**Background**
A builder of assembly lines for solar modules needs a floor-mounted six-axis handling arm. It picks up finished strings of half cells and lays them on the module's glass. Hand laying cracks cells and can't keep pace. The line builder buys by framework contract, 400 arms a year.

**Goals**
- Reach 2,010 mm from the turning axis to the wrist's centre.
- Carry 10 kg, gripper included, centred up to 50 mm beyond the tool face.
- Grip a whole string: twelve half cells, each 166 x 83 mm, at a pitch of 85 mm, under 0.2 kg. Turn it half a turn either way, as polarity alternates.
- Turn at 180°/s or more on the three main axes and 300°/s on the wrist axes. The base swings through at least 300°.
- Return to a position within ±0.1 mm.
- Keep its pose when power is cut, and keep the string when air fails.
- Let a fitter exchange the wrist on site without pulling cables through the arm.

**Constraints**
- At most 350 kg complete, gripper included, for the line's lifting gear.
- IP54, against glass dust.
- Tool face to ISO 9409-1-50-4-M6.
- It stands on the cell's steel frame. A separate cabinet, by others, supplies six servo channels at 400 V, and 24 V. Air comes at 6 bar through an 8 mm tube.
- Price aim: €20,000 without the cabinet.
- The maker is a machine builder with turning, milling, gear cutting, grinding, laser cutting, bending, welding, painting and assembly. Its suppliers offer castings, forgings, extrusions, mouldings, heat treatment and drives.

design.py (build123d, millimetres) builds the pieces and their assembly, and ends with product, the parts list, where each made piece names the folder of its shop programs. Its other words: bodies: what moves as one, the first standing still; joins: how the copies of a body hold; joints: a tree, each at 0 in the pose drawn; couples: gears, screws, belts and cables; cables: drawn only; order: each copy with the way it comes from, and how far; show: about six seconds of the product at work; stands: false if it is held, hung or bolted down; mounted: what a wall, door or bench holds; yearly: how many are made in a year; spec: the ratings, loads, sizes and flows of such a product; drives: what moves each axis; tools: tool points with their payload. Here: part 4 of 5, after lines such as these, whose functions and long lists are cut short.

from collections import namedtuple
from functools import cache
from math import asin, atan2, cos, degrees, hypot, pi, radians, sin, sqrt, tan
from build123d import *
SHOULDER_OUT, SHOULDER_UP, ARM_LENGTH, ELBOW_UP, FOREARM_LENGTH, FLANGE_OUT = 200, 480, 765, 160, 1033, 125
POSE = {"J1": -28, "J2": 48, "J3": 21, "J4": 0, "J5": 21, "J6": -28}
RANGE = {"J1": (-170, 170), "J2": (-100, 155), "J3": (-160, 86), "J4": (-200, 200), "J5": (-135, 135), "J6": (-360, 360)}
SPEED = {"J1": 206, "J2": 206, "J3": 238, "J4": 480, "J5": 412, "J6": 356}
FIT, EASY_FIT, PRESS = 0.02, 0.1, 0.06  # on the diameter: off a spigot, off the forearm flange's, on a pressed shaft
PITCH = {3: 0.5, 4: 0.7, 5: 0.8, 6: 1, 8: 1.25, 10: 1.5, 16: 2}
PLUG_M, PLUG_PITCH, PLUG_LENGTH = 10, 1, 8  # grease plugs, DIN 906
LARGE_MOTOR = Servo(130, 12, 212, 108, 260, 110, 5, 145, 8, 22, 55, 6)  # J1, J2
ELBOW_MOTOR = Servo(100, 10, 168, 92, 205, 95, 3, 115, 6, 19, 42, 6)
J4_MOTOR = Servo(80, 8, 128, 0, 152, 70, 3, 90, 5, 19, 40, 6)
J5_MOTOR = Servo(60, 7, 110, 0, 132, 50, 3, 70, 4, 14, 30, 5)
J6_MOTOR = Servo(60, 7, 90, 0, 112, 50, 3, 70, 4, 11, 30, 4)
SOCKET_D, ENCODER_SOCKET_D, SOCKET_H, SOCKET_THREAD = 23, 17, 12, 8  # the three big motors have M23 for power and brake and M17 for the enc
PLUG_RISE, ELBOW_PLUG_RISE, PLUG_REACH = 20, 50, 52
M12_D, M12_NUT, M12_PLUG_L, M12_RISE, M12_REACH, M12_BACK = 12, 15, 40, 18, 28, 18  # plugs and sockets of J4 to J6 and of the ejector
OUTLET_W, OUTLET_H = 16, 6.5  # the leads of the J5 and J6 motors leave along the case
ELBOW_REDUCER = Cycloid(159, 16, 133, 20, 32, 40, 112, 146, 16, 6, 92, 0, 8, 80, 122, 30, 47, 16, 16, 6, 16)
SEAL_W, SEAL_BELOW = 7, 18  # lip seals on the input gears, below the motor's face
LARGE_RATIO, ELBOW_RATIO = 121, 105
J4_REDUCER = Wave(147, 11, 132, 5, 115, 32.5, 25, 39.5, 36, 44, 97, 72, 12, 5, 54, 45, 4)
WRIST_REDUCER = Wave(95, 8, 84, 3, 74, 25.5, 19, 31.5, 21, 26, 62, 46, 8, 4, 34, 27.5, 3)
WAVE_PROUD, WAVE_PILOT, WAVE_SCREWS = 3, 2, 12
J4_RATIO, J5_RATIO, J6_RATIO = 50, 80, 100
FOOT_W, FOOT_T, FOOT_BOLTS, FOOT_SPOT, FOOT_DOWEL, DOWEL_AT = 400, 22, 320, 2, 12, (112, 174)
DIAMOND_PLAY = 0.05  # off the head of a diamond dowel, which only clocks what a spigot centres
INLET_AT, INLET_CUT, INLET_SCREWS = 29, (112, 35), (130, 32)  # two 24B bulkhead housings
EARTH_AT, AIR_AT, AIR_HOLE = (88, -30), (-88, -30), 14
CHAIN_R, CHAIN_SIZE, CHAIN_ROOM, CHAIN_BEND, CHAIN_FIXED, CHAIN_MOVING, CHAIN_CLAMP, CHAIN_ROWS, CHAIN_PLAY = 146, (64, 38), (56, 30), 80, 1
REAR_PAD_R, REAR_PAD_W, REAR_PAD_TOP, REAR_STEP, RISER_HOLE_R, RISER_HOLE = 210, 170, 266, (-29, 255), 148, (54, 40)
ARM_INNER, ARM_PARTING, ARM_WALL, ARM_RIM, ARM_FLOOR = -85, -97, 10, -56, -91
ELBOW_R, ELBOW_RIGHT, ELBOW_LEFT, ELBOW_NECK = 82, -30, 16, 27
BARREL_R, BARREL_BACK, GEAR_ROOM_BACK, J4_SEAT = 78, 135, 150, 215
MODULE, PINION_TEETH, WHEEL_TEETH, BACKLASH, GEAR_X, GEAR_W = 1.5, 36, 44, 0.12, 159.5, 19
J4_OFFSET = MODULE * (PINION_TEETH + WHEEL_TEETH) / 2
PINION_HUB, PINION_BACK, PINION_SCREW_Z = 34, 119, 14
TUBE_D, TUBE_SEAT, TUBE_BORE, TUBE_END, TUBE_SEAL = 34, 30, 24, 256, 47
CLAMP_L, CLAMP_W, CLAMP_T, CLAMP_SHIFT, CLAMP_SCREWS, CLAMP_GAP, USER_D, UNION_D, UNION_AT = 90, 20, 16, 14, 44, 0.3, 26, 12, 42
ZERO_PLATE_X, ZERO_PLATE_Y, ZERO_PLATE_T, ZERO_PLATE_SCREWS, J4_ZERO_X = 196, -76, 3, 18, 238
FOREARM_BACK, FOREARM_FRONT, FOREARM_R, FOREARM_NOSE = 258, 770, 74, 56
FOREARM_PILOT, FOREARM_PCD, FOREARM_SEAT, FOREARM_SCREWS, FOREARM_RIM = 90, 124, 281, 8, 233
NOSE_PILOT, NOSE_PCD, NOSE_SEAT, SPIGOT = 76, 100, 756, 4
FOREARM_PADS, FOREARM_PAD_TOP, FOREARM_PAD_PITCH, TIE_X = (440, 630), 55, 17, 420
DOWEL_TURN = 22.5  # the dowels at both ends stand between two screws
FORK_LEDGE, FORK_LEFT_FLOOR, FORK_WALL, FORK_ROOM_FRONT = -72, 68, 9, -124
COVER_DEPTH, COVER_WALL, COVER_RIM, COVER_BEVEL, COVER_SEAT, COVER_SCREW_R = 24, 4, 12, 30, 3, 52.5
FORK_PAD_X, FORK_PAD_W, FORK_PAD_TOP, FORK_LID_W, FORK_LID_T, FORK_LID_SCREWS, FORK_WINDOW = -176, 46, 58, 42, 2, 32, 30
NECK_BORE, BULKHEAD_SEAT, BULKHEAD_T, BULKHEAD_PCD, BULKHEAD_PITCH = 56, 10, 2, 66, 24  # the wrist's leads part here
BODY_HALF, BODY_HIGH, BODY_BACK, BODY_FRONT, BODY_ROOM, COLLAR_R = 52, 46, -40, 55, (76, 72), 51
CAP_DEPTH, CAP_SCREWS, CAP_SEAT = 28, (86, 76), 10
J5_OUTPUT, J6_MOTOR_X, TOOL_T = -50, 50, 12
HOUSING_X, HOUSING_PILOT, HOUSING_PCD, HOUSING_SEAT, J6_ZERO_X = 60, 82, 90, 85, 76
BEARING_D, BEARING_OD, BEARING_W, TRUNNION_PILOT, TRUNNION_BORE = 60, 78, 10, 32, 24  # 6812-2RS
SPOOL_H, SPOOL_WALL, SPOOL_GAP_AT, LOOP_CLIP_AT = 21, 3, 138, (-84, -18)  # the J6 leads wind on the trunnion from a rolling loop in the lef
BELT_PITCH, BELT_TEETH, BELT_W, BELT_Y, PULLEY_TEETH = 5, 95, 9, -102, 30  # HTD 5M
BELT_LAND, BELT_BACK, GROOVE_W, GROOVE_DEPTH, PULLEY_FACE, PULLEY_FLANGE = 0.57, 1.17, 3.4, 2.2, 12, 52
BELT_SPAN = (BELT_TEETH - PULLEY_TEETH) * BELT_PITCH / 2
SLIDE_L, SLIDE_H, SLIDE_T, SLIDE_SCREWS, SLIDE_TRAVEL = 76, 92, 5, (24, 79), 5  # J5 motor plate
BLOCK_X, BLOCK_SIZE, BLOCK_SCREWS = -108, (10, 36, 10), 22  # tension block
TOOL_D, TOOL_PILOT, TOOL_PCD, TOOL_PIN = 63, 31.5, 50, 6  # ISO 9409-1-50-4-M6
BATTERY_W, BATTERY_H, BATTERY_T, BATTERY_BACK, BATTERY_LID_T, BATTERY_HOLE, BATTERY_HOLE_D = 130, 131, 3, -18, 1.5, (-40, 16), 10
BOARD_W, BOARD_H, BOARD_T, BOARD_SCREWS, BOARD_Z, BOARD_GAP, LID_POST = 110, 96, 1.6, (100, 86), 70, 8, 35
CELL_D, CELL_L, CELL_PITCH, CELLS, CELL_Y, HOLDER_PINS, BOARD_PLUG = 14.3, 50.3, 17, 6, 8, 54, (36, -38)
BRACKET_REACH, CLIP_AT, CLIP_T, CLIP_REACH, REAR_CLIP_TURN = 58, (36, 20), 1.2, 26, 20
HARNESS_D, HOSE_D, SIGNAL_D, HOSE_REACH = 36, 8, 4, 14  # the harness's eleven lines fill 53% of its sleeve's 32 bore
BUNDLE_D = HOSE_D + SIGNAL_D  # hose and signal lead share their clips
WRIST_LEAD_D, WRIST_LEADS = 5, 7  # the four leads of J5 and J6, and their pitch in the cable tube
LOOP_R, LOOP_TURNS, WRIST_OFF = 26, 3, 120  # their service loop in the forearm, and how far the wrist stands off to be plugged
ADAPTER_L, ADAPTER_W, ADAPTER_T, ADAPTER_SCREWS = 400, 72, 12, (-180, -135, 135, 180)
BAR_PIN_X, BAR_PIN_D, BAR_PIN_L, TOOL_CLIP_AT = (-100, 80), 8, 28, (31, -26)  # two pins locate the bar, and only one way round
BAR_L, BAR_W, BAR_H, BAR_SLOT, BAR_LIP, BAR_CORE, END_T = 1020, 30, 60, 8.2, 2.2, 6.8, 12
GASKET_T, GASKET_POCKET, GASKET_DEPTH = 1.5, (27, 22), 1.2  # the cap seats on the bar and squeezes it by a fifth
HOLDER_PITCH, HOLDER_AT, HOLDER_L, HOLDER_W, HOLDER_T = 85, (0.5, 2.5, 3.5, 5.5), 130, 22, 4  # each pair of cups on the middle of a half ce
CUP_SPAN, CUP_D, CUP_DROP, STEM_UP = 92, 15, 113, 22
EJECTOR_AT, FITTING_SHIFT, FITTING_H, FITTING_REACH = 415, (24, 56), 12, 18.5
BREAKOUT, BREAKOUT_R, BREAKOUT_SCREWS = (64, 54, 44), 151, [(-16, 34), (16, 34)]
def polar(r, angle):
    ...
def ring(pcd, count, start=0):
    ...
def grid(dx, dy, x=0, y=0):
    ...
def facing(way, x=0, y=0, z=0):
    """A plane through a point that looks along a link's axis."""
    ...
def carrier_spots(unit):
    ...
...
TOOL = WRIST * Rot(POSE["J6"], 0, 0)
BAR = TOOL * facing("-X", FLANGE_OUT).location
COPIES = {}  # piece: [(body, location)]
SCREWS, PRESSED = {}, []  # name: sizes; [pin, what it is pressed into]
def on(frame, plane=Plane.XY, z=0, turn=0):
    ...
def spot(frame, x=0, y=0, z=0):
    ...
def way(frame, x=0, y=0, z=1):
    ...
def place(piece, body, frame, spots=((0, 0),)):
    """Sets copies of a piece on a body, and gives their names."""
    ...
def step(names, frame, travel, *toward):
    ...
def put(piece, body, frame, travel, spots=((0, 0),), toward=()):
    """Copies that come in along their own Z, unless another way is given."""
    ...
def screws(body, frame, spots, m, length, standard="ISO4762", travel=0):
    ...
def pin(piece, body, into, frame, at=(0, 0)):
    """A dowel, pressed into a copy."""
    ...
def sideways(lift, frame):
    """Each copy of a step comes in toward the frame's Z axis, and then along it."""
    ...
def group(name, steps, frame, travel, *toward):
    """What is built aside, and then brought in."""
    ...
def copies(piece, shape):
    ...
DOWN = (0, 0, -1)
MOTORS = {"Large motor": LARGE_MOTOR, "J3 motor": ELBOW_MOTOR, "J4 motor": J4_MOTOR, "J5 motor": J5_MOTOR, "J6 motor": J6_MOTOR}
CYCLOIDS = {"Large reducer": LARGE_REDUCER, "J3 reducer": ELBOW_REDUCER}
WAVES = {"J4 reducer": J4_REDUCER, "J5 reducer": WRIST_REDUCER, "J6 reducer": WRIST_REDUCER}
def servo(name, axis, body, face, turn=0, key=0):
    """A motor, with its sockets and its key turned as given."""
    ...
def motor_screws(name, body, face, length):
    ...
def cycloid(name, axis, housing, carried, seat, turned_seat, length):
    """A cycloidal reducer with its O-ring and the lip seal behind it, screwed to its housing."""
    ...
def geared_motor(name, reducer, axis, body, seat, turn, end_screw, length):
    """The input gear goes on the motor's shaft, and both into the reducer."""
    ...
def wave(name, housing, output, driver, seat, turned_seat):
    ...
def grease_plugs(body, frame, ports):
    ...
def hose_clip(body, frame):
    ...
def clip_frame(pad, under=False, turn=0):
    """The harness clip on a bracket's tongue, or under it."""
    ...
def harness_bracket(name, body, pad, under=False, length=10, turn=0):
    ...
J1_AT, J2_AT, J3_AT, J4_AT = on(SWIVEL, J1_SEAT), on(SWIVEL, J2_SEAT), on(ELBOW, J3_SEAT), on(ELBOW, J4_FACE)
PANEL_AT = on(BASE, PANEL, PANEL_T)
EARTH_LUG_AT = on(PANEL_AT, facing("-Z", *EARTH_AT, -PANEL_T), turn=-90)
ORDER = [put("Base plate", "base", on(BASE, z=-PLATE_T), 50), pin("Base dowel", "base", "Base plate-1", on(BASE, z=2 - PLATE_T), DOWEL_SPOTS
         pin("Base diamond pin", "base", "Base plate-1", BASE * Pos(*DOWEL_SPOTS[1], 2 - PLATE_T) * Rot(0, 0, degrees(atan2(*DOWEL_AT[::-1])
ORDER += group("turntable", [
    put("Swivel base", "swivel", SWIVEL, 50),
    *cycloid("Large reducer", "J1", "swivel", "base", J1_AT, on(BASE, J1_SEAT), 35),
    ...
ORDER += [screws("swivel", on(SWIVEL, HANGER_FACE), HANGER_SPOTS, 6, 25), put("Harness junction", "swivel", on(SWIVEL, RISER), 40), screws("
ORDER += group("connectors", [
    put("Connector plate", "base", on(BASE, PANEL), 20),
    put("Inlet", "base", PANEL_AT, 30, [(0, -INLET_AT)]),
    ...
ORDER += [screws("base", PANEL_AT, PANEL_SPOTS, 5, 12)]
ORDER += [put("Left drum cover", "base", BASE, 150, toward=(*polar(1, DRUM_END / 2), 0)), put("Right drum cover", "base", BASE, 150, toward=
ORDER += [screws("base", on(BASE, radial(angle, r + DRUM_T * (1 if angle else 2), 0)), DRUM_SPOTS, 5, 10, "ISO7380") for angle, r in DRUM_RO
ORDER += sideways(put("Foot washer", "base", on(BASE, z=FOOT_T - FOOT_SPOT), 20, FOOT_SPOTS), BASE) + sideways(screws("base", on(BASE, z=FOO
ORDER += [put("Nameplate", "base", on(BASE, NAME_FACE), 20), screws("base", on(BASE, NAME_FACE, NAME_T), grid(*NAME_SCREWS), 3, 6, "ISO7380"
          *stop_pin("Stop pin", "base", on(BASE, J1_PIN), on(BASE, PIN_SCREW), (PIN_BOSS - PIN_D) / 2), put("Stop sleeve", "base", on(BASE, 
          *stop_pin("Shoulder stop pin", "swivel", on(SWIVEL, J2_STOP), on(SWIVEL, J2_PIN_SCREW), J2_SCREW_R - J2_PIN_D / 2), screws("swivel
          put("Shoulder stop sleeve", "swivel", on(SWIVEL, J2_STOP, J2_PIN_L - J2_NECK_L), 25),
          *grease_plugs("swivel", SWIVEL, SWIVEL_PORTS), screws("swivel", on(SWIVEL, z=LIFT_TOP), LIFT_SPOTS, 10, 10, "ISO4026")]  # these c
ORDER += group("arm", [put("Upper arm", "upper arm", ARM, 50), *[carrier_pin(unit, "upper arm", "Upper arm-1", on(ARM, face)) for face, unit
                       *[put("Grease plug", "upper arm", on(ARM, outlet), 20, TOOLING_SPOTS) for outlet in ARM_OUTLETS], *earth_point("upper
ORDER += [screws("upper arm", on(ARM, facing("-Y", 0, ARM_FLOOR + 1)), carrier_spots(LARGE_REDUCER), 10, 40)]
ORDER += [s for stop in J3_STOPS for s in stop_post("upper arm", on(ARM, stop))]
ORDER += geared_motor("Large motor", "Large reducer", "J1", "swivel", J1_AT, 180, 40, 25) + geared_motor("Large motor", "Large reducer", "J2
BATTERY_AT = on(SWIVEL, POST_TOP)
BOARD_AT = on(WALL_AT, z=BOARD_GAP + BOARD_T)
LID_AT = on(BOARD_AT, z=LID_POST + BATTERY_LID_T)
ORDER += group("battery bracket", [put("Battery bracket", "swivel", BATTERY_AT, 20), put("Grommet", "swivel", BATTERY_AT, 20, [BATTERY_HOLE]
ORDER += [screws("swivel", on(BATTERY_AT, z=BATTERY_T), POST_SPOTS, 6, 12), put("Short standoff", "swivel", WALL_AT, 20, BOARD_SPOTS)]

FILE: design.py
ORDER += group("batteries", [put("Battery board", "swivel", on(BOARD_AT, z=-BOARD_T), 20), put("Cell holder", "swivel", BOARD_AT, 20, [(x, CELL_Y) for x in CELL_X]),
                             step(place("Cell", "swivel", on(BOARD_AT, facing("-Y", 0, CELL_Y + CELL_L / 2, CELL_D / 2 + 1.5)), [(x, 0) for x in CELL_X]), BOARD_AT, 30)], BOARD_AT, 50)
ORDER += [screws("swivel", BOARD_AT, BOARD_SPOTS[::2], 3, 6), put("Long standoff", "swivel", BOARD_AT, 20, LID_SPOTS),
          put("Battery lid", "swivel", LID_AT * Rot(0, 180, 0), 70, toward=DOWN), screws("swivel", LID_AT, LID_SPOTS, 3, 6, "ISO7380")]
ORDER += harness_bracket("rear bracket", "swivel", on(SWIVEL, REAR_PAD), turn=REAR_CLIP_TURN)
ORDER += harness_bracket("lower bracket", "upper arm", on(ARM, ARM_BRACKETS[0]), True) + harness_bracket("upper bracket", "upper arm", on(ARM, ARM_BRACKETS[1]), True)

# ---------------------------------------------------------------- elbow and forearm
J4_MOTOR_AT, WHEEL_AT, USER_AT = on(ELBOW, J4_MOTOR_FACE), on(J4_AT, z=GEAR_X - J4_SEAT), on(ELBOW, USER_FACE)
MESH, J4_MOTOR_TURN = 180 / PINION_TEETH, 90  # a gap of the pinion faces a tooth of the wheel; the sockets look to the right
PINION_AT = on(ELBOW, facing("+X", PINION_BACK, J4_OFFSET, ELBOW_UP), turn=MESH)
FLANGE_AT = on(FOREARM, facing("+X", J4_SEAT + J4_REDUCER.out))
USER_PLUG_AT = on(USER_AT, facing("+X", z=CLAMP_T))
ORDER += group("elbow", [
    put("Elbow housing", "elbow", ELBOW, 50),
    *cycloid("J3 reducer", "J3", "elbow", "upper arm", J3_AT, on(ARM, facing("-Y", ARM_LENGTH, ELBOW_RIGHT)), 30),
    put("Cable tube", "elbow", on(J4_AT, z=BARREL_BACK - J4_SEAT), 100),
    put("Sealing insert", "elbow", on(J4_AT, z=BARREL_BACK + 1 - J4_SEAT), 20, toward=DOWN),
    *group("J4 reducer", [{"put": wave("J4 reducer", "elbow", "forearm", "J4 input", J4_AT, on(FLANGE_AT, z=-J4_REDUCER.out))}, put("J4 reducer O-ring", "elbow", on(J4_AT, z=O_RING_Z), 40, toward=DOWN),
                          put("J4 wheel", "J4 input", WHEEL_AT, 30, toward=DOWN), screws("J4 input", WHEEL_AT * Rot(180, 0, 0), ring(J4_REDUCER.in_pcd, 6), 4, 20)], J4_AT, 120),
    screws("elbow", on(J4_AT, z=J4_REDUCER.flange_t), ring(J4_REDUCER.pcd, WAVE_SCREWS), 5, 20),
    *harness_bracket("elbow bracket", "elbow", on(ELBOW, ELBOW_BRACKET), length=12),
    *group("J4 motor", [servo("J4 motor", "J4", "elbow", J4_MOTOR_AT, J4_MOTOR_TURN, -MESH), put("J4 pinion", "J4 rotor", PINION_AT, 50),
                        screws("J4 rotor", on(PINION_AT, PINION_SCREW, (J4_MOTOR.shaft - FIT - PINION_HUB) / 2 + 8), [(0, 0)], 5, 8, "ISO4026")], J4_MOTOR_AT, 90),
    motor_screws("J4 motor", "elbow", J4_MOTOR_AT, 16),
    *grease_plugs("elbow", ELBOW, ELBOW_PORTS)], ELBOW, 80, 0, 1, 0)
ORDER += [screws("upper arm", on(ARM, facing("-Y", ARM_LENGTH, ARM_FLOOR + 1)), carrier_spots(ELBOW_REDUCER), 8, 35)]
ORDER += geared_motor("J3 motor", "J3 reducer", "J3", "elbow", J3_AT, 0, 35, 20)
ORDER += [put("Plug clamp", "elbow", USER_AT, 20), step(place("User plug", "elbow", USER_PLUG_AT) + place("Air union", "elbow", on(USER_AT, facing("+X", 0, UNION_AT, CLAMP_T))), USER_AT, 40),
          put("Plug clamp", "elbow", on(USER_AT, z=2 * CLAMP_T) * Rot(0, 180, 0), 30, toward=DOWN), screws("elbow", on(USER_AT, z=2 * CLAMP_T), USER_SPOTS, 5, 40),
          put("User cap", "elbow", on(USER_PLUG_AT, z=66), 20)]
ORDER += group("forearm flange", [put("Forearm flange", "forearm", FLANGE_AT, 30), put("Cable tube lip seal", "forearm", on(FLANGE_AT, z=FLANGE_SEAL + SEAL_W) * Rot(180, 0, 0), 30, toward=DOWN),
                                  pin("Dowel 8x20", "forearm", "Forearm flange-1", on(FLANGE_AT, z=FLANGE_L - 10), polar(FOREARM_PCD / 2, DOWEL_TURN))], FLANGE_AT, 50)
ORDER += [screws("forearm", on(FLANGE_AT, z=FLANGE_SCREW_SEAT), ring(J4_REDUCER.out_pcd, J4_REDUCER.out_n), 5, 20),
          put("Forearm", "forearm", FOREARM, 50, toward=(1, 0, 0)), *sideways(screws("forearm", on(FOREARM, facing("+X", FOREARM_SEAT)), ring(FOREARM_PCD, FOREARM_SCREWS), 8, 35), FLANGE_AT),
          put("Zero plate", "elbow", on(ELBOW, ZERO_PLATE_FACE), 20), screws("elbow", on(ELBOW, ZERO_PLATE_FACE, ZERO_PLATE_T), ZERO_PLATE_SPOTS, 5, 10)]

# ---------------------------------------------------------------- wrist
J5_AT, J6_AT, LEDGE_AT = on(FORK, J5_SEAT), on(WRIST, J6_SEAT), on(FORK, LEDGE)
J5_MOTOR_AT = on(FORK, facing("+Y", -BELT_SPAN, FORK_LEDGE))
MOTOR_PULLEY_AT = on(FORK, facing("-Y", -BELT_SPAN, BELT_Y + PULLEY_FACE / 2))
WRIST_PULLEY_AT = on(J5_AT, z=PULLEY_RECESS - PULLEY_FACE - WRIST_REDUCER.low)
HUB_AT, TOOL_AT, TRUNNION_AT = on(J6_AT, z=HUB_ENDS[1]), on(TOOL, J6_SEAT, WRIST_REDUCER.out), on(WRIST, TRUNNION_FACE)
BULKHEAD_AT, LOOP_CLIP_FRAME = on(FORK, BULKHEAD_FACE), on(FORK, LOOP_CLIP)
WRIST_SOCKETS = {"Power": [at for at in SOCKET_SPOTS if at[1] > 0], "Signal": [at for at in SOCKET_SPOTS if at[1] < 0]}
BEARING_AT, BLOCK_AT = on(FORK, facing("+Y", y=FORK_LEFT_FLOOR - BEARING_W)), LEDGE_AT * Pos(BLOCK_X, 0, 0)
TENSION_AT = on(LEDGE_AT, facing("+X", SLIDE_L / 2 - BELT_SPAN, 0, TENSION_Z))
ORDER += group("wrist", [
    put("Wrist fork", "forearm", FORK, 50),
    pin("Dowel 6x16", "forearm", "Wrist fork-1", on(FORK, facing("-X", NECK_BACK), -8, -DOWEL_TURN), (NOSE_PCD / 2, 0)),
    *group("wrist body", [put("Wrist body", "wrist", WRIST, 50), pin("Dowel 4x12", "wrist", "Wrist body-1", on(WRIST, facing("+X", HOUSING_X - 6)), HOUSING_DOWEL),
                          put("Wrist cap", "wrist", on(WRIST, CAP_FACE), 30), screws("wrist", on(WRIST, CAP_FACE, CAP_SEAT), grid(*CAP_SCREWS), 4, 16)], WRIST, 150, 1, 0, 0),
    *group("J5 reducer", [{"put": wave("J5 reducer", "forearm", "wrist", "J5 input", J5_AT, on(WRIST, J5_SEAT))}, put("Wrist pulley", "J5 input", WRIST_PULLEY_AT, 20, toward=DOWN),
                          screws("J5 input", on(J5_AT, z=-WRIST_REDUCER.low - PULLEY_WEB) * Rot(180, 0, 0), ring(WRIST_REDUCER.in_pcd, 6), 3, 8)], J5_AT, 60, *DOWN),
    screws("forearm", J5_AT * Rot(180, 0, 0), ring(WRIST_REDUCER.pcd, WAVE_SCREWS), 3, 14),
    screws("wrist", on(WRIST, J5_SCREW_SEAT), WRIST_OUT_SPOTS, 4, 12, travel=140),
    pin("Dowel 4x12", "wrist", "Wrist body-1", on(TRUNNION_AT, z=-6), TRUNNION_DOWEL),
    *group("trunnion", [put("Trunnion", "wrist", TRUNNION_AT, 40),  # pressed by the inner ring alone
                        step(place("Support bearing outer ring", "forearm", BEARING_AT) + place("Support bearing inner ring", "wrist", BEARING_AT), BEARING_AT, 30, *DOWN)], TRUNNION_AT, 40),
    screws("wrist", on(WRIST, TRUNNION_FACE, TRUNNION_L), TRUNNION_SPOTS, 4, 30),
    *group("J6 motor", [servo("J6 motor", "J6", "wrist", on(WRIST, J6_MOTOR_FACE)), put("J6 housing", "wrist", on(WRIST, facing("+X", J6_MOTOR_X)), 40),
                        motor_screws("J6 motor", "wrist", on(WRIST, J6_MOTOR_FACE), 16)], J6_AT, 140),
    screws("wrist", on(WRIST, facing("+X", HOUSING_SEAT)), HOUSING_SPOTS, 4, 35, travel=60),
    put("Trunnion insert", "wrist", on(TRUNNION_AT, z=-4), 50),

    step(wave("J6 reducer", "wrist", "tool", "J6 rotor", J6_AT, on(TOOL, J6_SEAT)) + place("J6 reducer coupling", "J6 rotor", J6_AT) + place("J6 reducer hub", "J6 rotor", J6_AT), J6_AT, 70),
    screws("wrist", on(J6_AT, z=WRIST_REDUCER.flange_t), ring(WRIST_REDUCER.pcd, WAVE_SCREWS), 3, 14),
    put("Shaft end washer", "J6 rotor", HUB_AT, 60),
    screws("J6 rotor", on(HUB_AT, z=2), [(0, 0)], 4, 12, travel=60),
    put("Tool flange", "tool", TOOL_AT, 20),
    screws("tool", on(TOOL_AT, z=TOOL_SCREW_SEAT), WRIST_OUT_SPOTS, 4, 12),
    *group("J5 motor", [servo("J5 motor", "J5", "forearm", J5_MOTOR_AT, 180), put("Motor plate", "forearm", LEDGE_AT, 40, [(-BELT_SPAN, 0)]), motor_screws("J5 motor", "forearm", J5_MOTOR_AT, 12),
                        put("Motor pulley", "J5 rotor", MOTOR_PULLEY_AT, 30),
                        screws("J5 rotor", on(MOTOR_PULLEY_AT, PULLEY_SCREW, (J5_MOTOR.shaft - FIT - PULLEY_HUB) / 2 + 8), [(0, 0)], 4, 8, "ISO4026")], LEDGE_AT, 170),
    screws("forearm", on(LEDGE_AT, z=SLIDE_T), SLIDE_SPOTS, 5, 12),
    {"put": place("Belt", "forearm", on(FORK, facing("-Y", -BELT_SPAN, BELT_Y))), "in_place": "wound"},  # endless: laid over the pulleys while the motor is slid toward J5
    *group("tensioner", [screws("forearm", on(TENSION_AT, z=30), [(0, 0)], 4, 30, "ISO4017"), put("Lock nut", "forearm", on(BLOCK_AT, facing("+X", BLOCK_SIZE[0] / 2, 0, TENSION_Z)), 40, toward=DOWN),
                         put("Tension block", "forearm", BLOCK_AT, 40, toward=(-1, 0, 0))], LEDGE_AT, 50),
    screws("forearm", on(LEDGE_AT, z=BLOCK_SIZE[2]), BLOCK_SPOTS, 4, 16),
    *group("bulkhead", [put("Bulkhead", "forearm", BULKHEAD_AT, 20), *[put(f"{kind} socket", "forearm", BULKHEAD_AT, 30, spots, DOWN) for kind, spots in WRIST_SOCKETS.items()],
                        put("Socket nut", "forearm", on(BULKHEAD_AT, z=BULKHEAD_T), 20, SOCKET_SPOTS)], BULKHEAD_AT, 50),
    screws("forearm", on(BULKHEAD_AT, z=BULKHEAD_T), BULKHEAD_SPOTS, 3, 8, "ISO7380"),
    put("Lead clip", "forearm", LOOP_CLIP_FRAME, 30), screws("forearm", on(LOOP_CLIP_FRAME, z=2 * CLIP_T), [(0, 0)], 5, 8),
    put("Fork lid", "forearm", on(FORK, FORK_PAD), 20), screws("forearm", on(FORK, FORK_PAD, FORK_LID_T), FORK_LID_SPOTS, 3, 8, "ISO7380"),
    *[s for seam in (LEFT_SEAM, RIGHT_SEAM) for s in (put("Wrist cover", "forearm", on(FORK, seam), 30), screws("forearm", on(FORK, seam, COVER_SEAT), COVER_SPOTS, 4, 8))],
    # The finished wrist hangs before the nose while the four leads are drawn out of the forearm and plugged in; their slack then coils back into the bore.
    *[put(f"{kind} plug", "forearm", on(BULKHEAD_AT, z=BULKHEAD_T + 4 + SOCKET_THREAD), 20, spots) for kind, spots in WRIST_SOCKETS.items()]], FORK, WRIST_OFF, 1, 0, 0)
ORDER += sideways(screws("forearm", on(FOREARM, facing("-X", NOSE_SEAT)), ring(NOSE_PCD, FOREARM_SCREWS), 6, 25), FLANGE_AT)
HOSE_CLIPS = [FOREARM * Pos(x, FOREARM_PAD_PITCH, FOREARM_PAD_TOP) for x in FOREARM_PADS] + [on(FORK, FORK_CLIP)]
ORDER += [s for clip in HOSE_CLIPS for s in hose_clip("forearm", clip)] + [{"put": place("Cable tie", "forearm", FOREARM), "in_place": "tied"}]

# ---------------------------------------------------------------- plugs of the four outer motors: body, motor's frame, motor, turn of each plug
SOCKETS = [("swivel", on(SWIVEL, J1_MOTOR_FACE, turn=180), LARGE_MOTOR, (-130, -130)), ("swivel", on(SWIVEL, J2_MOTOR_FACE, turn=90), LARGE_MOTOR, (-15, -15)), ("elbow", on(ELBOW, J3_MOTOR_FACE), ELBOW_MOTOR, (180, 180))]
PLUGS = [(body, on(frame, socket, turn=turn)) for body, frame, motor, turns in SOCKETS for (_, socket), turn in zip(large_sockets(motor), turns)]
ORDER += [put(piece, body, frame, 15) for piece, (body, frame) in zip(["Motor plug", "Motor signal plug"] * 2 + ["Elbow motor plug", "Elbow motor signal plug"], PLUGS)]
J4_PLUGS = [on(on(J4_MOTOR_AT, turn=J4_MOTOR_TURN), socket, turn=turn) for socket, turn in zip(small_sockets(J4_MOTOR), (90, 135))]
ORDER += [put(f"Angled {kind} plug", "elbow", frame, 15) for kind, frame in zip(("power", "signal"), J4_PLUGS)]

# ---------------------------------------------------------------- vacuum bar
HOLDER_SPOTS, NUT_SPOTS = [(x, 0) for x in HOLDER_X], [(x, 0) for x in ADAPTER_SCREWS]
CUP_SPOTS = [(x, y) for x in HOLDER_X for _, y in STEM_SPOTS]
BAR_ENDS = [on(BAR, facing(sign + "X", side * BAR_L / 2, 0, BAR_Z)) for sign, side in (("+", 1), ("-", -1))]
FITTINGS = [on(BAR, facing(sign + "Y", x, side * BAR_W / 2, BAR_Z), turn=180 if abs(holder) < ADAPTER_L / 2 else -90 * side) for holder, x in zip(HOLDER_X, FITTING_X) for sign, side in (("+", 1), ("-", -1))]
EJECTOR = on(BAR, facing("-Y", EJECTOR_AT, -BAR_W / 2, BAR_Z), turn=150)
BAR_PINS = [on(BAR, facing("-Z", x, 0, BAR_PIN_L / 2 - ADAPTER_T)) for x in BAR_PIN_X]
ORDER += [put("Tool pin", "tool", on(BAR, z=-5), 20, [(TOOL_PCD / 2, 0)], DOWN)]
ORDER += group("adapter", [put("Adapter", "tool", BAR, 20), pin("Bar dowel", "tool", "Adapter-1", BAR_PINS[0]), pin("Bar diamond pin", "tool", "Adapter-1", BAR_PINS[1]), *hose_clip("tool", on(BAR, TOOL_CLIP))], BAR, 20, *DOWN)
ORDER += [screws("tool", on(BAR, facing("-Z", z=6.5 - ADAPTER_T)), ring(TOOL_PCD, 4, 45), 6, 16)]
ORDER += group("vacuum bar", [
    put("Bar", "tool", on(BAR, z=BAR_Z), 20),
    put("Slot nut", "tool", on(BAR, z=-ADAPTER_T - BAR_LIP), BAR_L, NUT_SPOTS, (1, 0, 0)),
    put("Slot nut", "tool", on(BAR, facing("-Z", z=HOLDER_Z + BAR_LIP)), BAR_L, HOLDER_SPOTS, (1, 0, 0)),
    *[s for end in BAR_ENDS for s in (put("End gasket", "tool", on(end, z=GASKET_DEPTH - GASKET_T), 20), put("End cap", "tool", end, 20), screws("tool", on(end, z=END_SEAT), CORE_SPOTS, 8, 20))],
    *[put("Fitting", "tool", frame, 15) for frame in FITTINGS], put("Ejector", "tool", EJECTOR, 15),
    put("Cup holder", "tool", on(BAR, z=HOLDER_Z - HOLDER_T), 20, HOLDER_SPOTS, DOWN),
    screws("tool", on(BAR, facing("-Z", z=HOLDER_Z - HOLDER_T)), HOLDER_SPOTS, 6, 12),
    put("Sprung stem", "tool", on(BAR, z=HOLDER_Z), 40, CUP_SPOTS),
    put("Stem nut", "tool", on(BAR, z=HOLDER_Z - HOLDER_T - 4), 30, CUP_SPOTS, DOWN),
    put("Suction cup", "tool", on(BAR, z=HOLDER_Z - STEM_DOWN), 15, CUP_SPOTS, DOWN)], BAR, 40, *DOWN)
ORDER += [screws("tool", on(BAR, z=NUT_GRIP - ADAPTER_T), NUT_SPOTS, 6, 12), put("Signal plug", "tool", on(EJECTOR, EJECTOR_SOCKET), 15)]


# ================================================================ cables and hoses
FRAMES = {"base": BASE, "swivel": SWIVEL, "upper arm": ARM, "elbow": ELBOW, "forearm": FOREARM, "wrist": WRIST, "tool": BAR}
ORANGE, GREY, BLACK, WHITE, GREEN = "#e8703a plastic", "grey plastic", "black rubber", "white plastic", "green plastic"


def via(body, *points, frame=None):
    """Points (x, y, z, then the heading) in a body's frame."""
    frame = frame or FRAMES[body]
    return [[body, spot(frame, *p[:3]), way(frame, *p[3:])] for p in points]


def cable(d, finish, *runs):
    return {"d": d, "finish": finish, "through": [point for run in runs for point in run]}


def to_plug(k):
    body, frame = PLUGS[k]
    return via(body, (PLUG_REACH, 0, PLUG_RISE if body == "swivel" else ELBOW_PLUG_RISE, -1, 0, 0), frame=frame)


def through_clip(body, frame, d, reach, heading):
    return via(body, (0, -reach, d / 2 + 1.5, heading, 0, 0), frame=frame)


def drum_loop(d, out, inward, finish, start):
    """From the connector plate through both clamps of the energy chain, and up into the junction"""
    r, low, high = CHAIN_R + out, CHAIN_LOW + inward, CHAIN_HIGH - inward
    along = lambda angle, z, sense, past=0: (*polar(hypot(r, past), angle + degrees(atan2(past, r))), z, *polar(sense, angle + 90), 0)
    over = lambda turn, r, angle, z: (*polar(r, angle), z, *polar(-cos(radians(turn)) * r / CHAIN_R, angle + 90), sin(radians(turn)))
    between = lambda a, b: [a + (b - a) * k / 4 for k in range(5)]
    sweep, rise, riser = 100, 51 + inward + out / 4, (-RISER_HOLE_R - 0.92 * out, -inward)  # it comes into the chain on a curve from the box
    come = Vector(along(CHAIN_FIXED, low + 16, -1, CHAIN_CLAMP)[:3]) + Vector(polar(sweep - out, CHAIN_FIXED)) + Vector(polar(sweep - out, -72))
    return cable(d, finish, via("base", (*start, 0, 0, -1), frame=PANEL_AT),
                 via("base", (*come, *polar(1, 18), -0.5), along(CHAIN_FIXED, low, -1, CHAIN_CLAMP), *[along(angle, low, -1) for angle in between(CHAIN_FIXED, CHAIN_BIGHT)],
                     *[over(turn, *in_bight(turn, out, inward)) for turn in range(30, 180, 30)]),
                 via("swivel", *[along(angle, high, 1) for angle in between(CHAIN_BIGHT - POSE["J1"], CHAIN_MOVING)], along(CHAIN_MOVING, high, 1, CHAIN_CLAMP),
                     (riser[0] + 2 - out / 30, riser[1] + 0.3 * rise, high + 0.3 * rise, -0.2, -1, 1), (*riser, high + rise, 0, 0, 1), (*riser, REAR_PAD_TOP, 0, 0, 1)))


def beside(run, across, *offsets):
    """Runs that lie side by side along one, so far off it; across is where the offset points at its start."""
    runs, across = [[] for _ in offsets], Vector(across)
    for body, at, heading in run:
        across = (across - Vector(heading) * across.dot(Vector(heading))).normalized()
        for points, offset in zip(runs, offsets):
            points.append([body, [round(v, 3) for v in Vector(at) + across * offset], heading])
    return runs


JUNCTION_TOP, JUNCTION_SIDE, HARNESS_END = REAR_PAD_TOP + BREAKOUT[2], BREAKOUT[1] / 2, clip_frame(ELBOW_BRACKET.location) * Pos(-14, -CLIP_REACH, HARNESS_D / 2 + 1.5)
FAN = lambda ahead, up: (*spot(HARNESS_END, 0, ahead, up), *way(HARNESS_END, -1, 0, 0))  # where a line leaves the sleeve
TRUNK_STARTS = [(GREEN, (38, -INLET_AT, -14)), *[(BLACK, (x, -INLET_AT, -14)) for x in (22, 4, -16, -38)], *[(BLACK, (x, INLET_AT, -14)) for x in (24, 2, -20)], (BLACK, (*AIR_AT, -20))]
# Hose and signal lead are gripped by four clips. The loop at the elbow takes J4's turn, and the one at the wrist J5's and half a turn of J6 each way,
# to which the controller limits J6 with this tool; it is too short to sag onto the cells.
BUNDLE = [*via("elbow", (250, 135, 66, 1, 0.2, -0.45), (346, 154, 44, 1, 0, 0.1), (410, 134, 116, 0.05, -0.5, 1)), *via("forearm", (382, 72, 56, -0.45, -1, 0.8), (380, 18, 74, 0.6, -1, -0.1), (TIE_X - 2, 3, 62.5, 1, 0, 0)),
          *through_clip("forearm", HOSE_CLIPS[0], BUNDLE_D, HOSE_REACH, 1), *through_clip("forearm", HOSE_CLIPS[1], BUNDLE_D, HOSE_REACH, 1), *via("forearm", (780, 16, 70, 1, 0.12, 0)),
          *through_clip("forearm", HOSE_CLIPS[2], BUNDLE_D, HOSE_REACH, 1), *via("forearm", (1050, 40, 92, 1, 0.1, 0.1)), *via("tool", (-110, -135, 25, -0.6, 0, -1), (-135, -100, -42, 0.2, 1, -0.6), (-72, -52, -34, 1, 0.35, 0.4)),
          *through_clip("tool", on(BAR, TOOL_CLIP), BUNDLE_D, HOSE_REACH, -1), *via("tool", (100, -50, -21, 1, -0.2, 0), (200, -66, -16, 1, -0.1, 0.1), (295, -66, 2, 1, 0.2, 0.1))]
HOSE_RUN, SIGNAL_RUN = beside(BUNDLE, way(ELBOW, 0, -1, -1), -SIGNAL_D / 2, HOSE_D / 2)
CABLES = [
    *[drum_loop(*place_in_chain, *start) for place_in_chain, start in zip(TRUNK_SPOTS, TRUNK_STARTS)],
    cable(3.5, GREEN, via("base", (LUG_REACH, 0, 2.4, 1, 0, 0), frame=EARTH_LUG_AT), via("base", (76, 12, -30, -0.5, 0, -1), (62, -4, -48, -0.4, -1, 0), (47, 8 - INLET_AT, -14, 0, 0, 1), frame=PANEL_AT)),
    cable(3.5, GREEN, via("base", (47, -8 - INLET_AT, -14, 0, 0, -1), frame=PANEL_AT), via("base", (-200, -48, 52, 1, -0.2, -0.15), (-112, -100, 32, 1, -0.9, -0.15)), via("base", (LUG_REACH, 0, 2.4, -1, 0, 0), frame=on(BASE, BASE_BOND))),
    cable(3.5, GREEN, via("upper arm", (LUG_REACH, 0, 2.4, 1, 0, 0), frame=on(ARM, ARM_BOND)), via("upper arm", (104, -112, 2, 0.6, -1, 0.2), (140, -136, 0, 1, -0.5, 0))),
    cable(12, ORANGE, via("swivel", (-142, 12, JUNCTION_TOP, 0, 0, 1), (-122, 62, 410, 0.15, 0.1, 1)), to_plug(0)),
    cable(8, ORANGE, via("swivel", (-164, 12, JUNCTION_TOP, -0.3, 0.3, 1), (-204, 50, 385, 0, 0.2, 1), (-168, 66, 428, 1, 0.3, 0.4), (-118, 68, 476, 0.4, -0.2, 1)), to_plug(1)),
    cable(12, ORANGE, via("swivel", (-142, JUNCTION_SIDE, 290, 0, 1, 0.1), (-92, 130, 306, 1, 1.2, 0), (-16, 192, 308, 1, 0.6, 0.1), (72, 232, 338, 1, 0.3, 0.5)), to_plug(2)),
    cable(8, ORANGE, via("swivel", (-160, JUNCTION_SIDE, 292, 0, 1, 0.1), (-104, 142, 316, 1, 1.2, 0), (-20, 210, 316, 1, 0.7, 0.1), (76, 270, 344, 1, 0.5, 0.45)), to_plug(3)),
    cable(5, BLACK, via("swivel", (-130, JUNCTION_SIDE, 300, 0.1, 1, 0), (-102, 98, 304, 1, 1, 0), (-62, 124, 304, 1, 0.2, 0.2)), via("swivel", (*BATTERY_HOLE, -6, 0, 0, 1), (*BATTERY_HOLE, 8, 0, 0, 1), frame=BATTERY_AT), via("swivel", (*BOARD_PLUG, 0, 0, 0, -1), frame=BOARD_AT)),
    # The harness hangs free for 710 over J2 and for 600 over J3, so that its thickest line keeps a radius of six diameters through both ranges.
    cable(HARNESS_D, GREY, via("swivel", (-160, -JUNCTION_SIDE, 288, -0.2, -1, -0.15), (-170, -70, 283, -0.2, -1, -0.05)), through_clip("swivel", clip_frame(on(SWIVEL, REAR_PAD), turn=REAR_CLIP_TURN), HARNESS_D, CLIP_REACH, 1),
          via("swivel", (-101, -301, 297, 0.6, -1, -0.3), (45, -383, 294, 1, 0.05, 0.3), (165, -290, 404, 0.4, 0.9, 1)), through_clip("upper arm", clip_frame(on(ARM, ARM_BRACKETS[0]), True), HARNESS_D, CLIP_REACH, 1),
          via("upper arm", (145, -146, 6, 1, 0.3, 0), (380, -132, 0, 1, 0, 0), (601, -127, -3, 1, -0.25, -0.05)), through_clip("upper arm", clip_frame(on(ARM, ARM_BRACKETS[1]), True), HARNESS_D, CLIP_REACH, -1),
          via("elbow", (-7, -237, -3, -0.35, -1.05, 0.4), (3, -320, 51, 0.7, -0.9, 1), (65, -339, 123, 0.95, 0.35, 1), (119, -260, 187, 0.15, 1, 0.3), (101, -163, 184, -0.6, 1, -0.4)),
          through_clip("elbow", clip_frame(on(ELBOW, ELBOW_BRACKET)), HARNESS_D, CLIP_REACH, -1), via("elbow", FAN(0, 0))),
    cable(9, BLACK, via("elbow", FAN(1, -3), (57, -26, 126, -0.75, 1, -0.4), (20, 43, 105, -0.2, 1, -0.1), (62, 159, 104, 1, 0.65, -0.1)), to_plug(4)),
    cable(7, BLACK, via("elbow", FAN(-6, -10), (45, -27, 116, -0.55, 1, -0.25), (9, 43, 102, -0.25, 1, -0.1), (55, 190, 102, 1, 0.75, -0.05)), to_plug(5)),
    cable(12, BLACK, via("elbow", FAN(-9, 1), (27, -22, 122, -1, 0.75, -0.3), (-21, 43, 107, -0.2, 1, 0), (2, 108, 122, 1, 0.7, 0.45), (56, 121, 147, 1, -0.05, 0.35)), via("elbow", (0, 0, -34, 0, 0, 1), frame=USER_PLUG_AT)),
    cable(HOSE_D, BLACK, via("elbow", FAN(4, -11), (62, -15, 125, -0.55, 1, 0.3), (28, 58, 103, 0, 1, -0.25), (69, 114, 107, 1, 0.3, 0.2)), via("elbow", (-20, UNION_AT, CLAMP_T, 1, 0, 0), frame=USER_AT)),
    cable(7, BLACK, via("elbow", FAN(-4, 11), (60, -29, 151, -0.5, 1, 0.25)), via("elbow", (M12_REACH, 0, M12_RISE, -1, 0, 0), frame=J4_PLUGS[0])),
    cable(6, BLACK, via("elbow", FAN(3, 12), (66, -27, 163, -0.6, 0.9, 1), (26, -10, 191, -1, 0.05, 0.15)), via("elbow", (M12_REACH, 0, M12_RISE, -1, 0, 0), frame=J4_PLUGS[1])),
    cable(HOSE_D, BLACK, via("elbow", (20, UNION_AT, CLAMP_T, 1, 0, 0), frame=USER_AT), HOSE_RUN, via("tool", (EJECTOR_REACH, 0, EJECTOR_H, -1, 0, 0), frame=EJECTOR)),
    cable(SIGNAL_D, BLACK, via("elbow", FAN(11, -7), (63, -9, 120, -1, 0.9, -0.1), (36, 55, 93, 0.1, 1, -0.25), (76, 108, 88, 1, 0.3, 0.05), (150, 114, 92, 1, 0, -0.05)), SIGNAL_RUN,
          via("tool", (0, 0, M12_PLUG_L - SOCKET_THREAD, 0, 0, -1), frame=on(EJECTOR, EJECTOR_SOCKET))),
]


def j6_loop(side):
    """Along the left bay's floor to a clip, through a rolling loop, round the trunnion's spool and through its insert to the motor"""
    z, pair, lead, x, floor = side * BULKHEAD_PITCH / 2, side * WRIST_LEAD_D / 2, side * WRIST_LEADS / 2, LOOP_CLIP_AT[0], FORK_LEFT_FLOOR + 3
    r, y, bight, outlet = (BEARING_D + WRIST_LEAD_D) / 2 + 0.3, BODY_HALF + 32, -125, (J6_MOTOR.frame + OUTLET_H) / 2
    clipped = (FORK_LEFT_FLOOR + WRIST_LEAD_D + 1.5, LOOP_CLIP_AT[1] - HOSE_REACH - pair)
    turn_back = [(x + 6 + (21 + pair) * sin(turn := k * pi / 4), floor + k, (21 + pair) * cos(turn) - 11, cos(turn), 0.05, -sin(turn)) for k in range(4)]
    loop = via("forearm", *[(bight - r * sin(turn := k * pi / 4), y, -r * cos(turn), -cos(turn), 0, sin(turn)) for k in range(1, 5)], (-30, y, r, 1, 0, 0), frame=FORK)
    spool = via("wrist", *[(*polar(r, angle), y - BODY_HALF, *polar(1, angle + 90), 0) for angle in (-105, -60, -15, 30)],
                (13, 37, 34, -0.87, 0.48, 0.08), (-13, 35, 36, -0.8, -0.6, 0), (-20, 18, 35, 0.1, -1, -0.17), (-10, 2, 26, 0.7, -0.35, -0.6), frame=TRUNNION_AT)
    return [*via("forearm", (-205, 38, z, 0.05, 1, 0), (-204, 52, z, 0.05, 1, 0), (-184, floor + 1, z, 1, 0, 0), (-130, floor, 10 + pair, 1, 0, 0), *turn_back,
                 (x + 6, *clipped, -1, 0, 0), (x - 6, *clipped, -1, 0, 0), (bight + 8, y - 4 + pair / 2, -r - pair, -1, 0.3, 0), frame=FORK), *beside(loop + spool, way(FORK, 0, 1, 0), pair)[0],
            *via("wrist", (0, BODY_HALF + 6, lead, 0, -1, 0), (0, BODY_HALF - 3, lead, 0, -1, 0), (-4.6, outlet + 4.6, lead, -1, -1, 0), (-16, outlet, lead, -1, 0, 0), (J6_MOTOR_X - lead_outlet(J6_MOTOR).origin.Z, outlet, lead, -1, 0, 0))]


def service_loop(start):
    """Loose turns in the forearm's bore. They take J4's twist, and let the wrist come far enough off for a hand to undo its plugs"""
    quarters = 4 * LOOP_TURNS
    pitch, radii = (WRIST_PLUG_X - TUBE_END) / quarters, [LOOP_R / 2, *[LOOP_R] * (quarters - 3), LOOP_R / 2]
    return [(TUBE_END + pitch * k, *polar(r, start + 90 * k), pitch, *polar(r * pi / 2, start + 90 * (k + 1))) for k, r in enumerate(radii, 1)]


WRIST_PLUG_X = FOREARM_FRONT + BULKHEAD_SEAT - BULKHEAD_T - 4 - M12_PLUG_L

for y, z in grid(WRIST_LEADS, WRIST_LEADS):  # J5 and J6, power and encoder, through the hollow J4 and the forearm to the plugs on the wrist's bulkhead
    socket = (y * BULKHEAD_PITCH / WRIST_LEADS, z * BULKHEAD_PITCH / WRIST_LEADS)
    CABLES += [cable(WRIST_LEAD_D, BLACK, via("elbow", FAN(9 - 0.75 * y, 4 + 0.75 * z), (94 - 0.8 * y, 0.6 * y - 22, 143 + z, 0.7, 1, 0.5), (BARREL_BACK - 4, y, ELBOW_UP + z, 1, 0, 0), (TUBE_END, y, ELBOW_UP + z, 1, 0, 0)),
                     via("forearm", *service_loop(degrees(atan2(z, y))), (WRIST_PLUG_X, *socket, 1, 0, 0)))]
    behind = via("forearm", (NECK_BACK + BULKHEAD_SEAT + M12_BACK, *socket, 1, 0, 0), frame=FORK)
    if y < 0:
        CABLES += [cable(WRIST_LEAD_D, BLACK, behind, via("forearm", (-BELT_SPAN - (J5_MOTOR.frame + OUTLET_H) / 2, FORK_LEDGE + lead_outlet(J5_MOTOR).origin.Z, z, 0, 1, 0), frame=FORK))]
    else:
        CABLES += [cable(WRIST_LEAD_D, BLACK, behind, j6_loop(z / abs(z)))]
for fitting, (x, y) in zip(FITTINGS, CUP_SPOTS):
    tip = fitting * Pos(FITTING_REACH, 0, FITTING_H)
    out, side = (1 if x > 0 else -1), y / abs(y)
    crest = (x + 10, 39 * side, -34, -1, 0.7 * side, -0.3) if abs(x) < ADAPTER_L / 2 else (x + 3 * out, 44 * side, 31, -out, 0.8 * side, -0.2)
    CABLES += [cable(4, WHITE, via("tool", (0, 0, 0, 1, 0, 0), frame=tip), via("tool", crest, (x, y, HOLDER_Z + STEM_UP, *DOWN)))]


# ================================================================ what the pieces are made of, and what is bought
# Elbow housing, forearm, wrist fork and wrist body are A356-T6: solution-treated, quenched and aged before they are milled, to bear their screws' preload
PAINT, IRON, ALUMINIUM, BILLET = "#ff9010 paint", "ductile iron", "aluminium A356", "aluminium 6061-T6"
MADE = {
    "Base plate": ("mild steel S235", "blackened steel"), "Base": (IRON, PAINT), "Left drum cover": ("steel DC01", PAINT), "Right drum cover": ("steel DC01", PAINT),
    "Connector plate": ("mild steel S235", PAINT), "Nameplate": ("stainless steel 304", "stainless steel"), "Swivel base": (IRON, PAINT), "Upper arm": (IRON, PAINT), "Elbow housing": (ALUMINIUM, PAINT),
    "Forearm flange": (BILLET, PAINT), "Forearm": (ALUMINIUM, PAINT), "Wrist fork": (ALUMINIUM, PAINT), "Wrist cover": (ALUMINIUM, PAINT), "Wrist body": (ALUMINIUM, PAINT), "Wrist cap": (ALUMINIUM, PAINT),
    "J4 pinion": ("case-hardening steel 16MnCr5", "steel"), "J4 wheel": ("case-hardening steel 16MnCr5", "steel"), "Cable tube": ("steel C45", "steel"), "Stop post": ("steel C45", "blackened steel"), "Trunnion": ("steel C45", "steel"),
    "Shoulder stop pin": ("steel C45", "blackened steel"), "Chain hanger": ("mild steel S235", "blackened steel"),
    "Stop pin": ("steel C45", "blackened steel"), "Fork lid": ("steel DC01", PAINT), "Bulkhead": ("stainless steel 304", "stainless steel"), "Zero plate": ("mild steel S235", "blackened steel"),
    "J6 housing": (BILLET, PAINT), "Tool flange": ("steel C45", "blackened steel"), "Motor pulley": (BILLET, "aluminium"), "Wrist pulley": (BILLET, "aluminium"), "Motor plate": ("mild steel S235", "zinc steel"), "Tension block": (BILLET, "aluminium"),
    "Plug clamp": (BILLET, "black anodised aluminium"), "Harness bracket": ("mild steel S235", "black paint"), "Battery bracket": ("mild steel S235", "black paint"), "Battery lid": ("steel DC01", "black paint"),
    "Battery board": ("FR4", "green plastic"), "Adapter": (BILLET, "aluminium"), "Bar": ("aluminium 6063-T6", "aluminium"), "End cap": (BILLET, "aluminium"), "End gasket": ("rubber NBR", "black rubber"), "Cup holder": (BILLET, "aluminium"),
}


def bought(name, material, finish, grams, *threads):
    return {"bought": name, "material": material, "finish": finish, "grams": grams, **({"threads": [t for some in threads for t in some]} if threads else {})}


def thread(male, m, z0, z1, spots=((0, 0),), pitch=None):
    return [{"male": male, "d": m, "pitch": pitch or PITCH[m], "from": [round(x, 3), round(y, 3), z0], "to": [round(x, 3), round(y, 3), z1]} for x, y in spots]


def m12_thread(plane):
    return {"male": True, "d": M12_D, "pitch": 1, "from": spot(plane.location), "to": spot(plane.location, z=-SOCKET_THREAD)}


def m12_pieces(kind, rating):
    nut = thread(False, M12_D, -SOCKET_THREAD, 0, pitch=1)
    return {f"{kind} plug": bought(f"moulded plug M12, {rating}", "polyurethane", "black plastic", 14, nut), f"Angled {kind.lower()} plug": bought(f"moulded angled plug M12, {rating}", "polyurethane", "black plastic", 16, nut),
            f"{kind} socket": bought(f"panel socket M12, {rating}", "brass", "chrome", 14, thread(True, M12_D, 0, BULKHEAD_T + 4 + SOCKET_THREAD, pitch=1))}


def lip_seal(shaft, bore):
    return bought(f"radial shaft seal DIN 3760 A {shaft} x {bore} x {SEAL_W} NBR", "nitrile rubber", "black rubber", bore // 3)


def o_ring(unit):
    return {"bought": f"ORING {unit.body - 2 * O_RING_CORD + 1}x{O_RING_CORD}"}


def motor_pieces(name, rating, case, stator, bearing, brake, encoder, rotor):
    motor, sold = MOTORS[name], f"AC servo motor {rating}, {MOTORS[name].frame} mm frame, with shaft seal, 24 V holding brake and multi-turn absolute encoder"
    sockets = [{"male": True, "d": d, "pitch": 1, "from": spot(plane.location), "to": spot(plane.location, z=-SOCKET_THREAD)} for d, plane in large_sockets(motor) if motor.cap]
    sockets += [m12_thread(plane) for plane in small_sockets(motor) if motor == J4_MOTOR]
    shaft_end = [thread(False, END_SCREW[motor], -motor.shaft_l, 18 - motor.shaft_l)] if motor in END_SCREW else []
    return {f"{name} case": bought(sold, "aluminium", "black paint", case, *([sockets] if sockets else [])), f"{name} stator": bought(sold, "steel", "copper", stator), f"{name} bearing": bought(sold, "steel", "steel", bearing),
            f"{name} brake": bought(sold, "steel", "zinc steel", brake), f"{name} encoder": bought(sold, "ABS", "black plastic", encoder), f"{name} rotor": bought(sold, "steel", "steel", rotor, *shaft_end)}


def cycloid_pieces(name, rating, case, carrier, crank, disc, bearing, gear):
    unit, sold = CYCLOIDS[name], f"two-stage cycloidal reducer {rating}, with its input gear"
    taps = thread(False, unit.out_screw, unit.out, round(unit.out - 2.1 * unit.out_screw, 1), carrier_spots(unit))
    return {f"{name} case": bought(sold, "steel", PAINT, case), f"{name} carrier": bought(sold, "steel", "steel", carrier, taps), f"{name} crank": bought(sold, "steel", "steel", crank),
            f"{name} disc": bought(sold, "steel", "steel", disc), f"{name} bearing": bought(sold, "steel", "steel", bearing), f"{name} input gear": bought(sold, "steel", "steel", gear),
            f"{name} lip seal": lip_seal(unit.hub, unit.seal), f"{name} O-ring": o_ring(unit)}


def wave_taps(unit, start):
    return thread(False, unit.out_screw, unit.out, unit.out - 1.5 * unit.out_screw, ring(unit.out_pcd, unit.out_n, start))


def wave_pieces(name, rating, start, case, output, shaft):
    unit, sold = WAVES[name], f"hollow strain wave reducer {rating}, sealed, with crossed roller bearing"
    return {f"{name} case": bought(sold, "steel", PAINT if unit == J4_REDUCER else "blackened steel", case),
            f"{name} output": bought(sold, "steel", "steel", output, wave_taps(unit, start)),
            f"{name} input": bought(sold, "steel", "steel", shaft, thread(False, unit.in_screw, -unit.low, 4.5 - unit.low, ring(unit.in_pcd, 6)))}


J6_UNIT = f"strain wave reducer size 20, {J6_RATIO}:1, for mounting a motor, with crossed roller bearing and Oldham coupling"
CHAIN = f"rotary energy chain {CHAIN_SIZE[0]} x {CHAIN_SIZE[1]}, inside {CHAIN_ROOM[0]} x {CHAIN_ROOM[1]}, bend radius {CHAIN_BEND}, with opening crossbars, a shelf, steel end brackets and cable clamps"
BOUGHT = {
    **motor_pieces("Large motor", "3 kW 400 V", 4400, 5000, 130, 1900, 170, 2400), **motor_pieces("J3 motor", "1.5 kW 400 V", 2300, 2300, 90, 1000, 110, 1200),
    **motor_pieces("J4 motor", "750 W 400 V", 1150, 1100, 80, 550, 60, 660), **motor_pieces("J5 motor", "400 W 400 V", 560, 500, 40, 250, 40, 310), **motor_pieces("J6 motor", "200 W 400 V", 500, 360, 25, 190, 40, 185),
    **cycloid_pieces("Large reducer", f"size 100, {LARGE_RATIO}:1, 1000 N m", 4200, 4300, 310, 1700, 200, 430), **cycloid_pieces("J3 reducer", f"size 42, {ELBOW_RATIO}:1, 412 N m", 2000, 2000, 160, 720, 150, 155),
    **wave_pieces("J4 reducer", f"size 32, {J4_RATIO}:1", 0, 2300, 1090, 630), **wave_pieces("J5 reducer", f"size 20, {J5_RATIO}:1", 22.5, 760, 350, 230),
    "J6 reducer case": bought(J6_UNIT, "steel", "blackened steel", 640), "J6 reducer output": bought(J6_UNIT, "steel", "steel", 350, wave_taps(WRIST_REDUCER, 22.5)),
    "J6 reducer input": bought(J6_UNIT, "steel", "steel", 140), "J6 reducer coupling": bought(J6_UNIT, "steel", "steel", 16), "J6 reducer hub": bought(J6_UNIT, "steel", "steel", 57),
    **m12_pieces("Power", "M-coded, 5 poles and earth, 630 V 8 A"), **m12_pieces("Signal", "A-coded, 8 poles, 30 V 2 A"),
    "Socket nut": bought("lock nut M12 x 1", "brass", "chrome", 2, thread(False, M12_D, 0, 3, pitch=1)),
    "Energy chain fixed run": bought(CHAIN, "nylon", "black plastic", 495), "Energy chain moving run": bought(CHAIN, "nylon", "black plastic", 300),
    "Energy chain fixed end": bought(CHAIN, "steel", "zinc steel", 200), "Energy chain moving end": bought(CHAIN, "steel", "zinc steel", 200),
    "Deck seal": bought("V-ring seal VL-350, NBR, for shafts of 335 to 365", "nitrile rubber", "black rubber", 60),
    "Battery lid seal": bought("self-adhesive sealing strip 6 x 3, EPDM foam", "EPDM foam", "black rubber", 3), "Cable tie": bought("cable tie 4.8 x 370", "nylon", "black plastic", 2),
    "Support bearing outer ring": bought("ball bearing 6812-2RS C3, 60 x 78 x 10", "steel", "steel", 58), "Support bearing inner ring": bought("ball bearing 6812-2RS C3, 60 x 78 x 10", "steel", "steel", 50),
    "J4 reducer O-ring": o_ring(J4_REDUCER), "Cable tube lip seal": lip_seal(TUBE_SEAT, TUBE_SEAL),
    "Sealing insert": bought("slit multiple sealing insert 26 x 12, for four cables of 5 mm", "rubber", "black rubber", 6), "Trunnion insert": bought("slit multiple sealing insert 26 x 12, for two cables of 5 mm", "rubber", "black rubber", 7),
    "Earth lug": bought("crimp ring terminal M8, 1.5 to 2.5 mm2", "copper", "zinc steel", 2),
    "Belt": bought("timing belt HTD 475-5M-9", "rubber", "black rubber", 17),
    "Base dowel": {"bought": f"ISO2338 {FOOT_DOWEL}x40"}, "Tool pin": {"bought": f"ISO2338 {TOOL_PIN}x16"}, "Foot washer": {"bought": "ISO7089 M16"}, "Earth washer": {"bought": "ISO7089 M8"}, "Lock nut": {"bought": "ISO4032 M4"}, "Earth nut": {"bought": "ISO4032 M8"},
    **{f"Dowel {size}": {"bought": f"ISO2338 {size}"} for size in ("4x12", "8x20")}, "Bar dowel": {"bought": f"ISO2338 {BAR_PIN_D}x{BAR_PIN_L}"},
    **{f"Dowel {d}x{length}": bought(f"diamond locating pin without collar, {d} x {length}, shank p6, head {d - DIAMOND_PLAY:g}, hardened and ground", "steel", "steel", grams) for d, length, grams in ((6, 16, 3), (10, 24, 12))},
    "Base diamond pin": bought(f"diamond locating pin with collar, {FOOT_DOWEL} x 40, shank p6, hardened and ground", "steel", "steel", 29), "Bar diamond pin": bought(f"diamond locating pin with collar, {BAR_PIN_D} x {BAR_PIN_L}, shank p6, hardened and ground", "steel", "steel", 9),
    "Clip nut": {"bought": "ISO4032 M6"}, "Stem nut": {"bought": "ISO4035 M8"},
    "Shaft end washer": bought("shaft end washer 4.3 x 16 x 2", "steel", "zinc steel", 3),
    "Earth spring washer": bought("spring lock washer M8, DIN 127 B, 8.1 x 14.8 x 2", "spring steel", "zinc steel", 2),
    "Grease plug": bought("hexagon socket pipe plug DIN 906 M10 x 1", "steel", "zinc steel", 4, thread(True, PLUG_M, 0, -PLUG_LENGTH, pitch=PLUG_PITCH)),
    "Stop sleeve": bought("polyurethane rubber buffer sleeve 24 x 34 x 20, 90 Shore A", "rubber", "black rubber", 11),
    "Shoulder stop sleeve": bought("polyurethane rubber buffer sleeve 28 x 38 x 16, 90 Shore A", "rubber", "black rubber", 10),
    "Inlet": bought("heavy-duty connector 24B, bulkhead housing with gasket and male insert of 46 poles and earth, 500 V 16 A", "aluminium", "grey paint", 330),
    "Signal inlet": bought("heavy-duty connector 24B, bulkhead housing with gasket, coding pins and female insert of 64 poles and earth, 250 V 10 A", "aluminium", "grey paint", 320),
    "Air inlet": bought("push-in bulkhead union for 8 mm tube, M14 x 1", "brass", "chrome", 28, thread(True, AIR_HOLE, 0, -20, pitch=1)),
    "Air inlet nut": bought("bulkhead nut M14 x 1", "brass", "chrome", 4, thread(False, AIR_HOLE, 0, 4, pitch=1)),
    "Harness junction": bought("potted junction of the robot harness, in an earthed die-cast case", "aluminium", "black paint", 260),
    "Harness clip": bought("rubber-lined P-clip DIN 3016, 36 mm, band 15", "steel", "zinc steel", 24), "Hose clip": bought("rubber-lined P-clip DIN 3016, 12 mm", "steel", "zinc steel", 7),
    "Lead clip": bought("rubber-lined P-clip DIN 3016, 10 mm", "steel", "zinc steel", 6),
    "Motor plug": bought("keyed angled power plug M23, 630 V 30 A", "zinc", "steel", 130, thread(False, SOCKET_D, -SOCKET_THREAD, 0, pitch=1)),
    "Elbow motor plug": bought("keyed long angled power plug M23, 630 V 30 A", "nylon", "black plastic", 90, thread(False, SOCKET_D, -SOCKET_THREAD, 0, pitch=1)),
    "Motor signal plug": bought("keyed angled signal plug M17, 17 poles, shielded, 60 V 3.6 A", "zinc", "steel", 70, thread(False, ENCODER_SOCKET_D, -SOCKET_THREAD, 0, pitch=1)),
    "Elbow motor signal plug": bought("keyed long angled signal plug M17, 17 poles, shielded, 60 V 3.6 A", "nylon", "black plastic", 50, thread(False, ENCODER_SOCKET_D, -SOCKET_THREAD, 0, pitch=1)),
    "User plug": bought("cable coupling M23, 12 poles, 24 V", "zinc", "chrome", 150, thread(True, SOCKET_D, 66, 74, pitch=1)),
    "User cap": bought("blanking plug M23", "zinc", "blackened steel", 60, thread(False, SOCKET_D, 0, 8, pitch=1)),
    "Air union": bought("push-in union for 8 mm tube", "POM", "black plastic", 8),
    "Grommet": bought(f"rubber grommet 6 x {BATTERY_HOLE_D} x {BATTERY_T}", "rubber", "black rubber", 0.5),
    "Short standoff": bought("brass spacer bolt M3, 8 long", "brass", "brass", 2, thread(True, 3, 0, -4), thread(False, 3, BOARD_GAP, BOARD_GAP - 7)),
    "Long standoff": bought("brass spacer bolt M3, 35 long", "brass", "brass", 8, thread(True, 3, 0, -6), thread(False, 3, LID_POST, LID_POST - 7)),
    "Cell holder": bought("holder for one AA cell, with solder pins", "polypropylene", "black plastic", 5), "Cell": bought("lithium thionyl chloride cell ER14505, AA, 3.6 V 2.4 Ah", "steel", "white plastic", 18),
    "Slot nut": bought("sliding T-slot nut, slot 8, M6", "steel", "zinc steel", 8, thread(False, 6, 0, -5)),
    "Sprung stem": bought("level compensator M8, 10 mm stroke, with 0.5 mm restrictor, for 4 mm tube", "brass", "chrome", 16, thread(True, 8, 0, -11), thread(False, 5, -STEM_DOWN, 5 - STEM_DOWN)),
    "Suction cup": bought("flat suction cup 15 mm with nipple M5", "silicone", "white plastic", 2, thread(True, 5, 0, 4.5)),
    "Fitting": bought("push-in elbow M5 for 4 mm tube", "POM", "white plastic", 5, thread(True, 5, 0, -4)),
    "Ejector": bought("compact vacuum ejector 6 bar, -85 kPa, 40 l/min, M8 x 1, with silencer, non-return valve, 24 V suction and blow-off valves and vacuum switch", "aluminium", "aluminium", 95,
                      thread(True, 8, 0, -5, pitch=1), [m12_thread(EJECTOR_SOCKET)]),
    **{name: {"bought": f"{standard} M{m}x{length}"} for name, (standard, m, length) in SCREWS.items()},
    "Button screw M5x10": {"bought": "ISO7380 M5x10", "finish": PAINT}, "Set screw M10x10": {"bought": "ISO4026 M10x10", "finish": PAINT},
    **{f"Cap screw {size}": {"bought": f"ISO4762 {size}", "finish": PAINT} for size in ("M6x25", "M8x35", "M10x35", "M10x40")},
}


def names(piece):
    return [f"{piece}-{k + 1}" for k in range(len(COPIES[piece]))]


def hinge(name, parent, child, frame, *toward):
    limits = {"range": [limit - POSE[name] for limit in RANGE[name]]} if name in RANGE else {}
    return {"name": name, "type": "hinge", "on": parent, "moves": child, "at": spot(frame), "axis": way(frame, *toward), **limits}


def drive(axis, motor, k, rated, peak):
    return {"joint": axis, "by": [f"{motor} stator-{k}", f"{motor} rotor-{k}"], "rated": rated, "peak": peak, "speed": SPEED[axis], "brake": True}


def reduces(follower, axis, ratio, driven, driver):
    return {"follows": follower, "drive": axis, "ratio": ratio, "between": [driven, driver], "unit": True}


def pose(*angles):
    return {axis: angle - POSE[axis] for axis, angle in zip(POSE, angles)}


BODIES = ["base", "swivel", "upper arm", "elbow", "forearm", "wrist", "tool", "J4 input", "J5 input", *[f"{axis} rotor" for axis in POSE]]

if __name__ == "__main__":
    assembly = Compound(children=[
        *copies("Base plate", make_base_plate()),  # Base plate
        *copies("Swivel base", make_swivel_base()),  # Swivel base
        *copies("Base", make_base()),  # Base
        *copies("Left drum cover", make_left_drum_cover()),  # Left drum cover
        *copies("Right drum cover", make_right_drum_cover()),  # Right drum cover
        *copies("Connector plate", make_connector_plate()),  # Connector plate
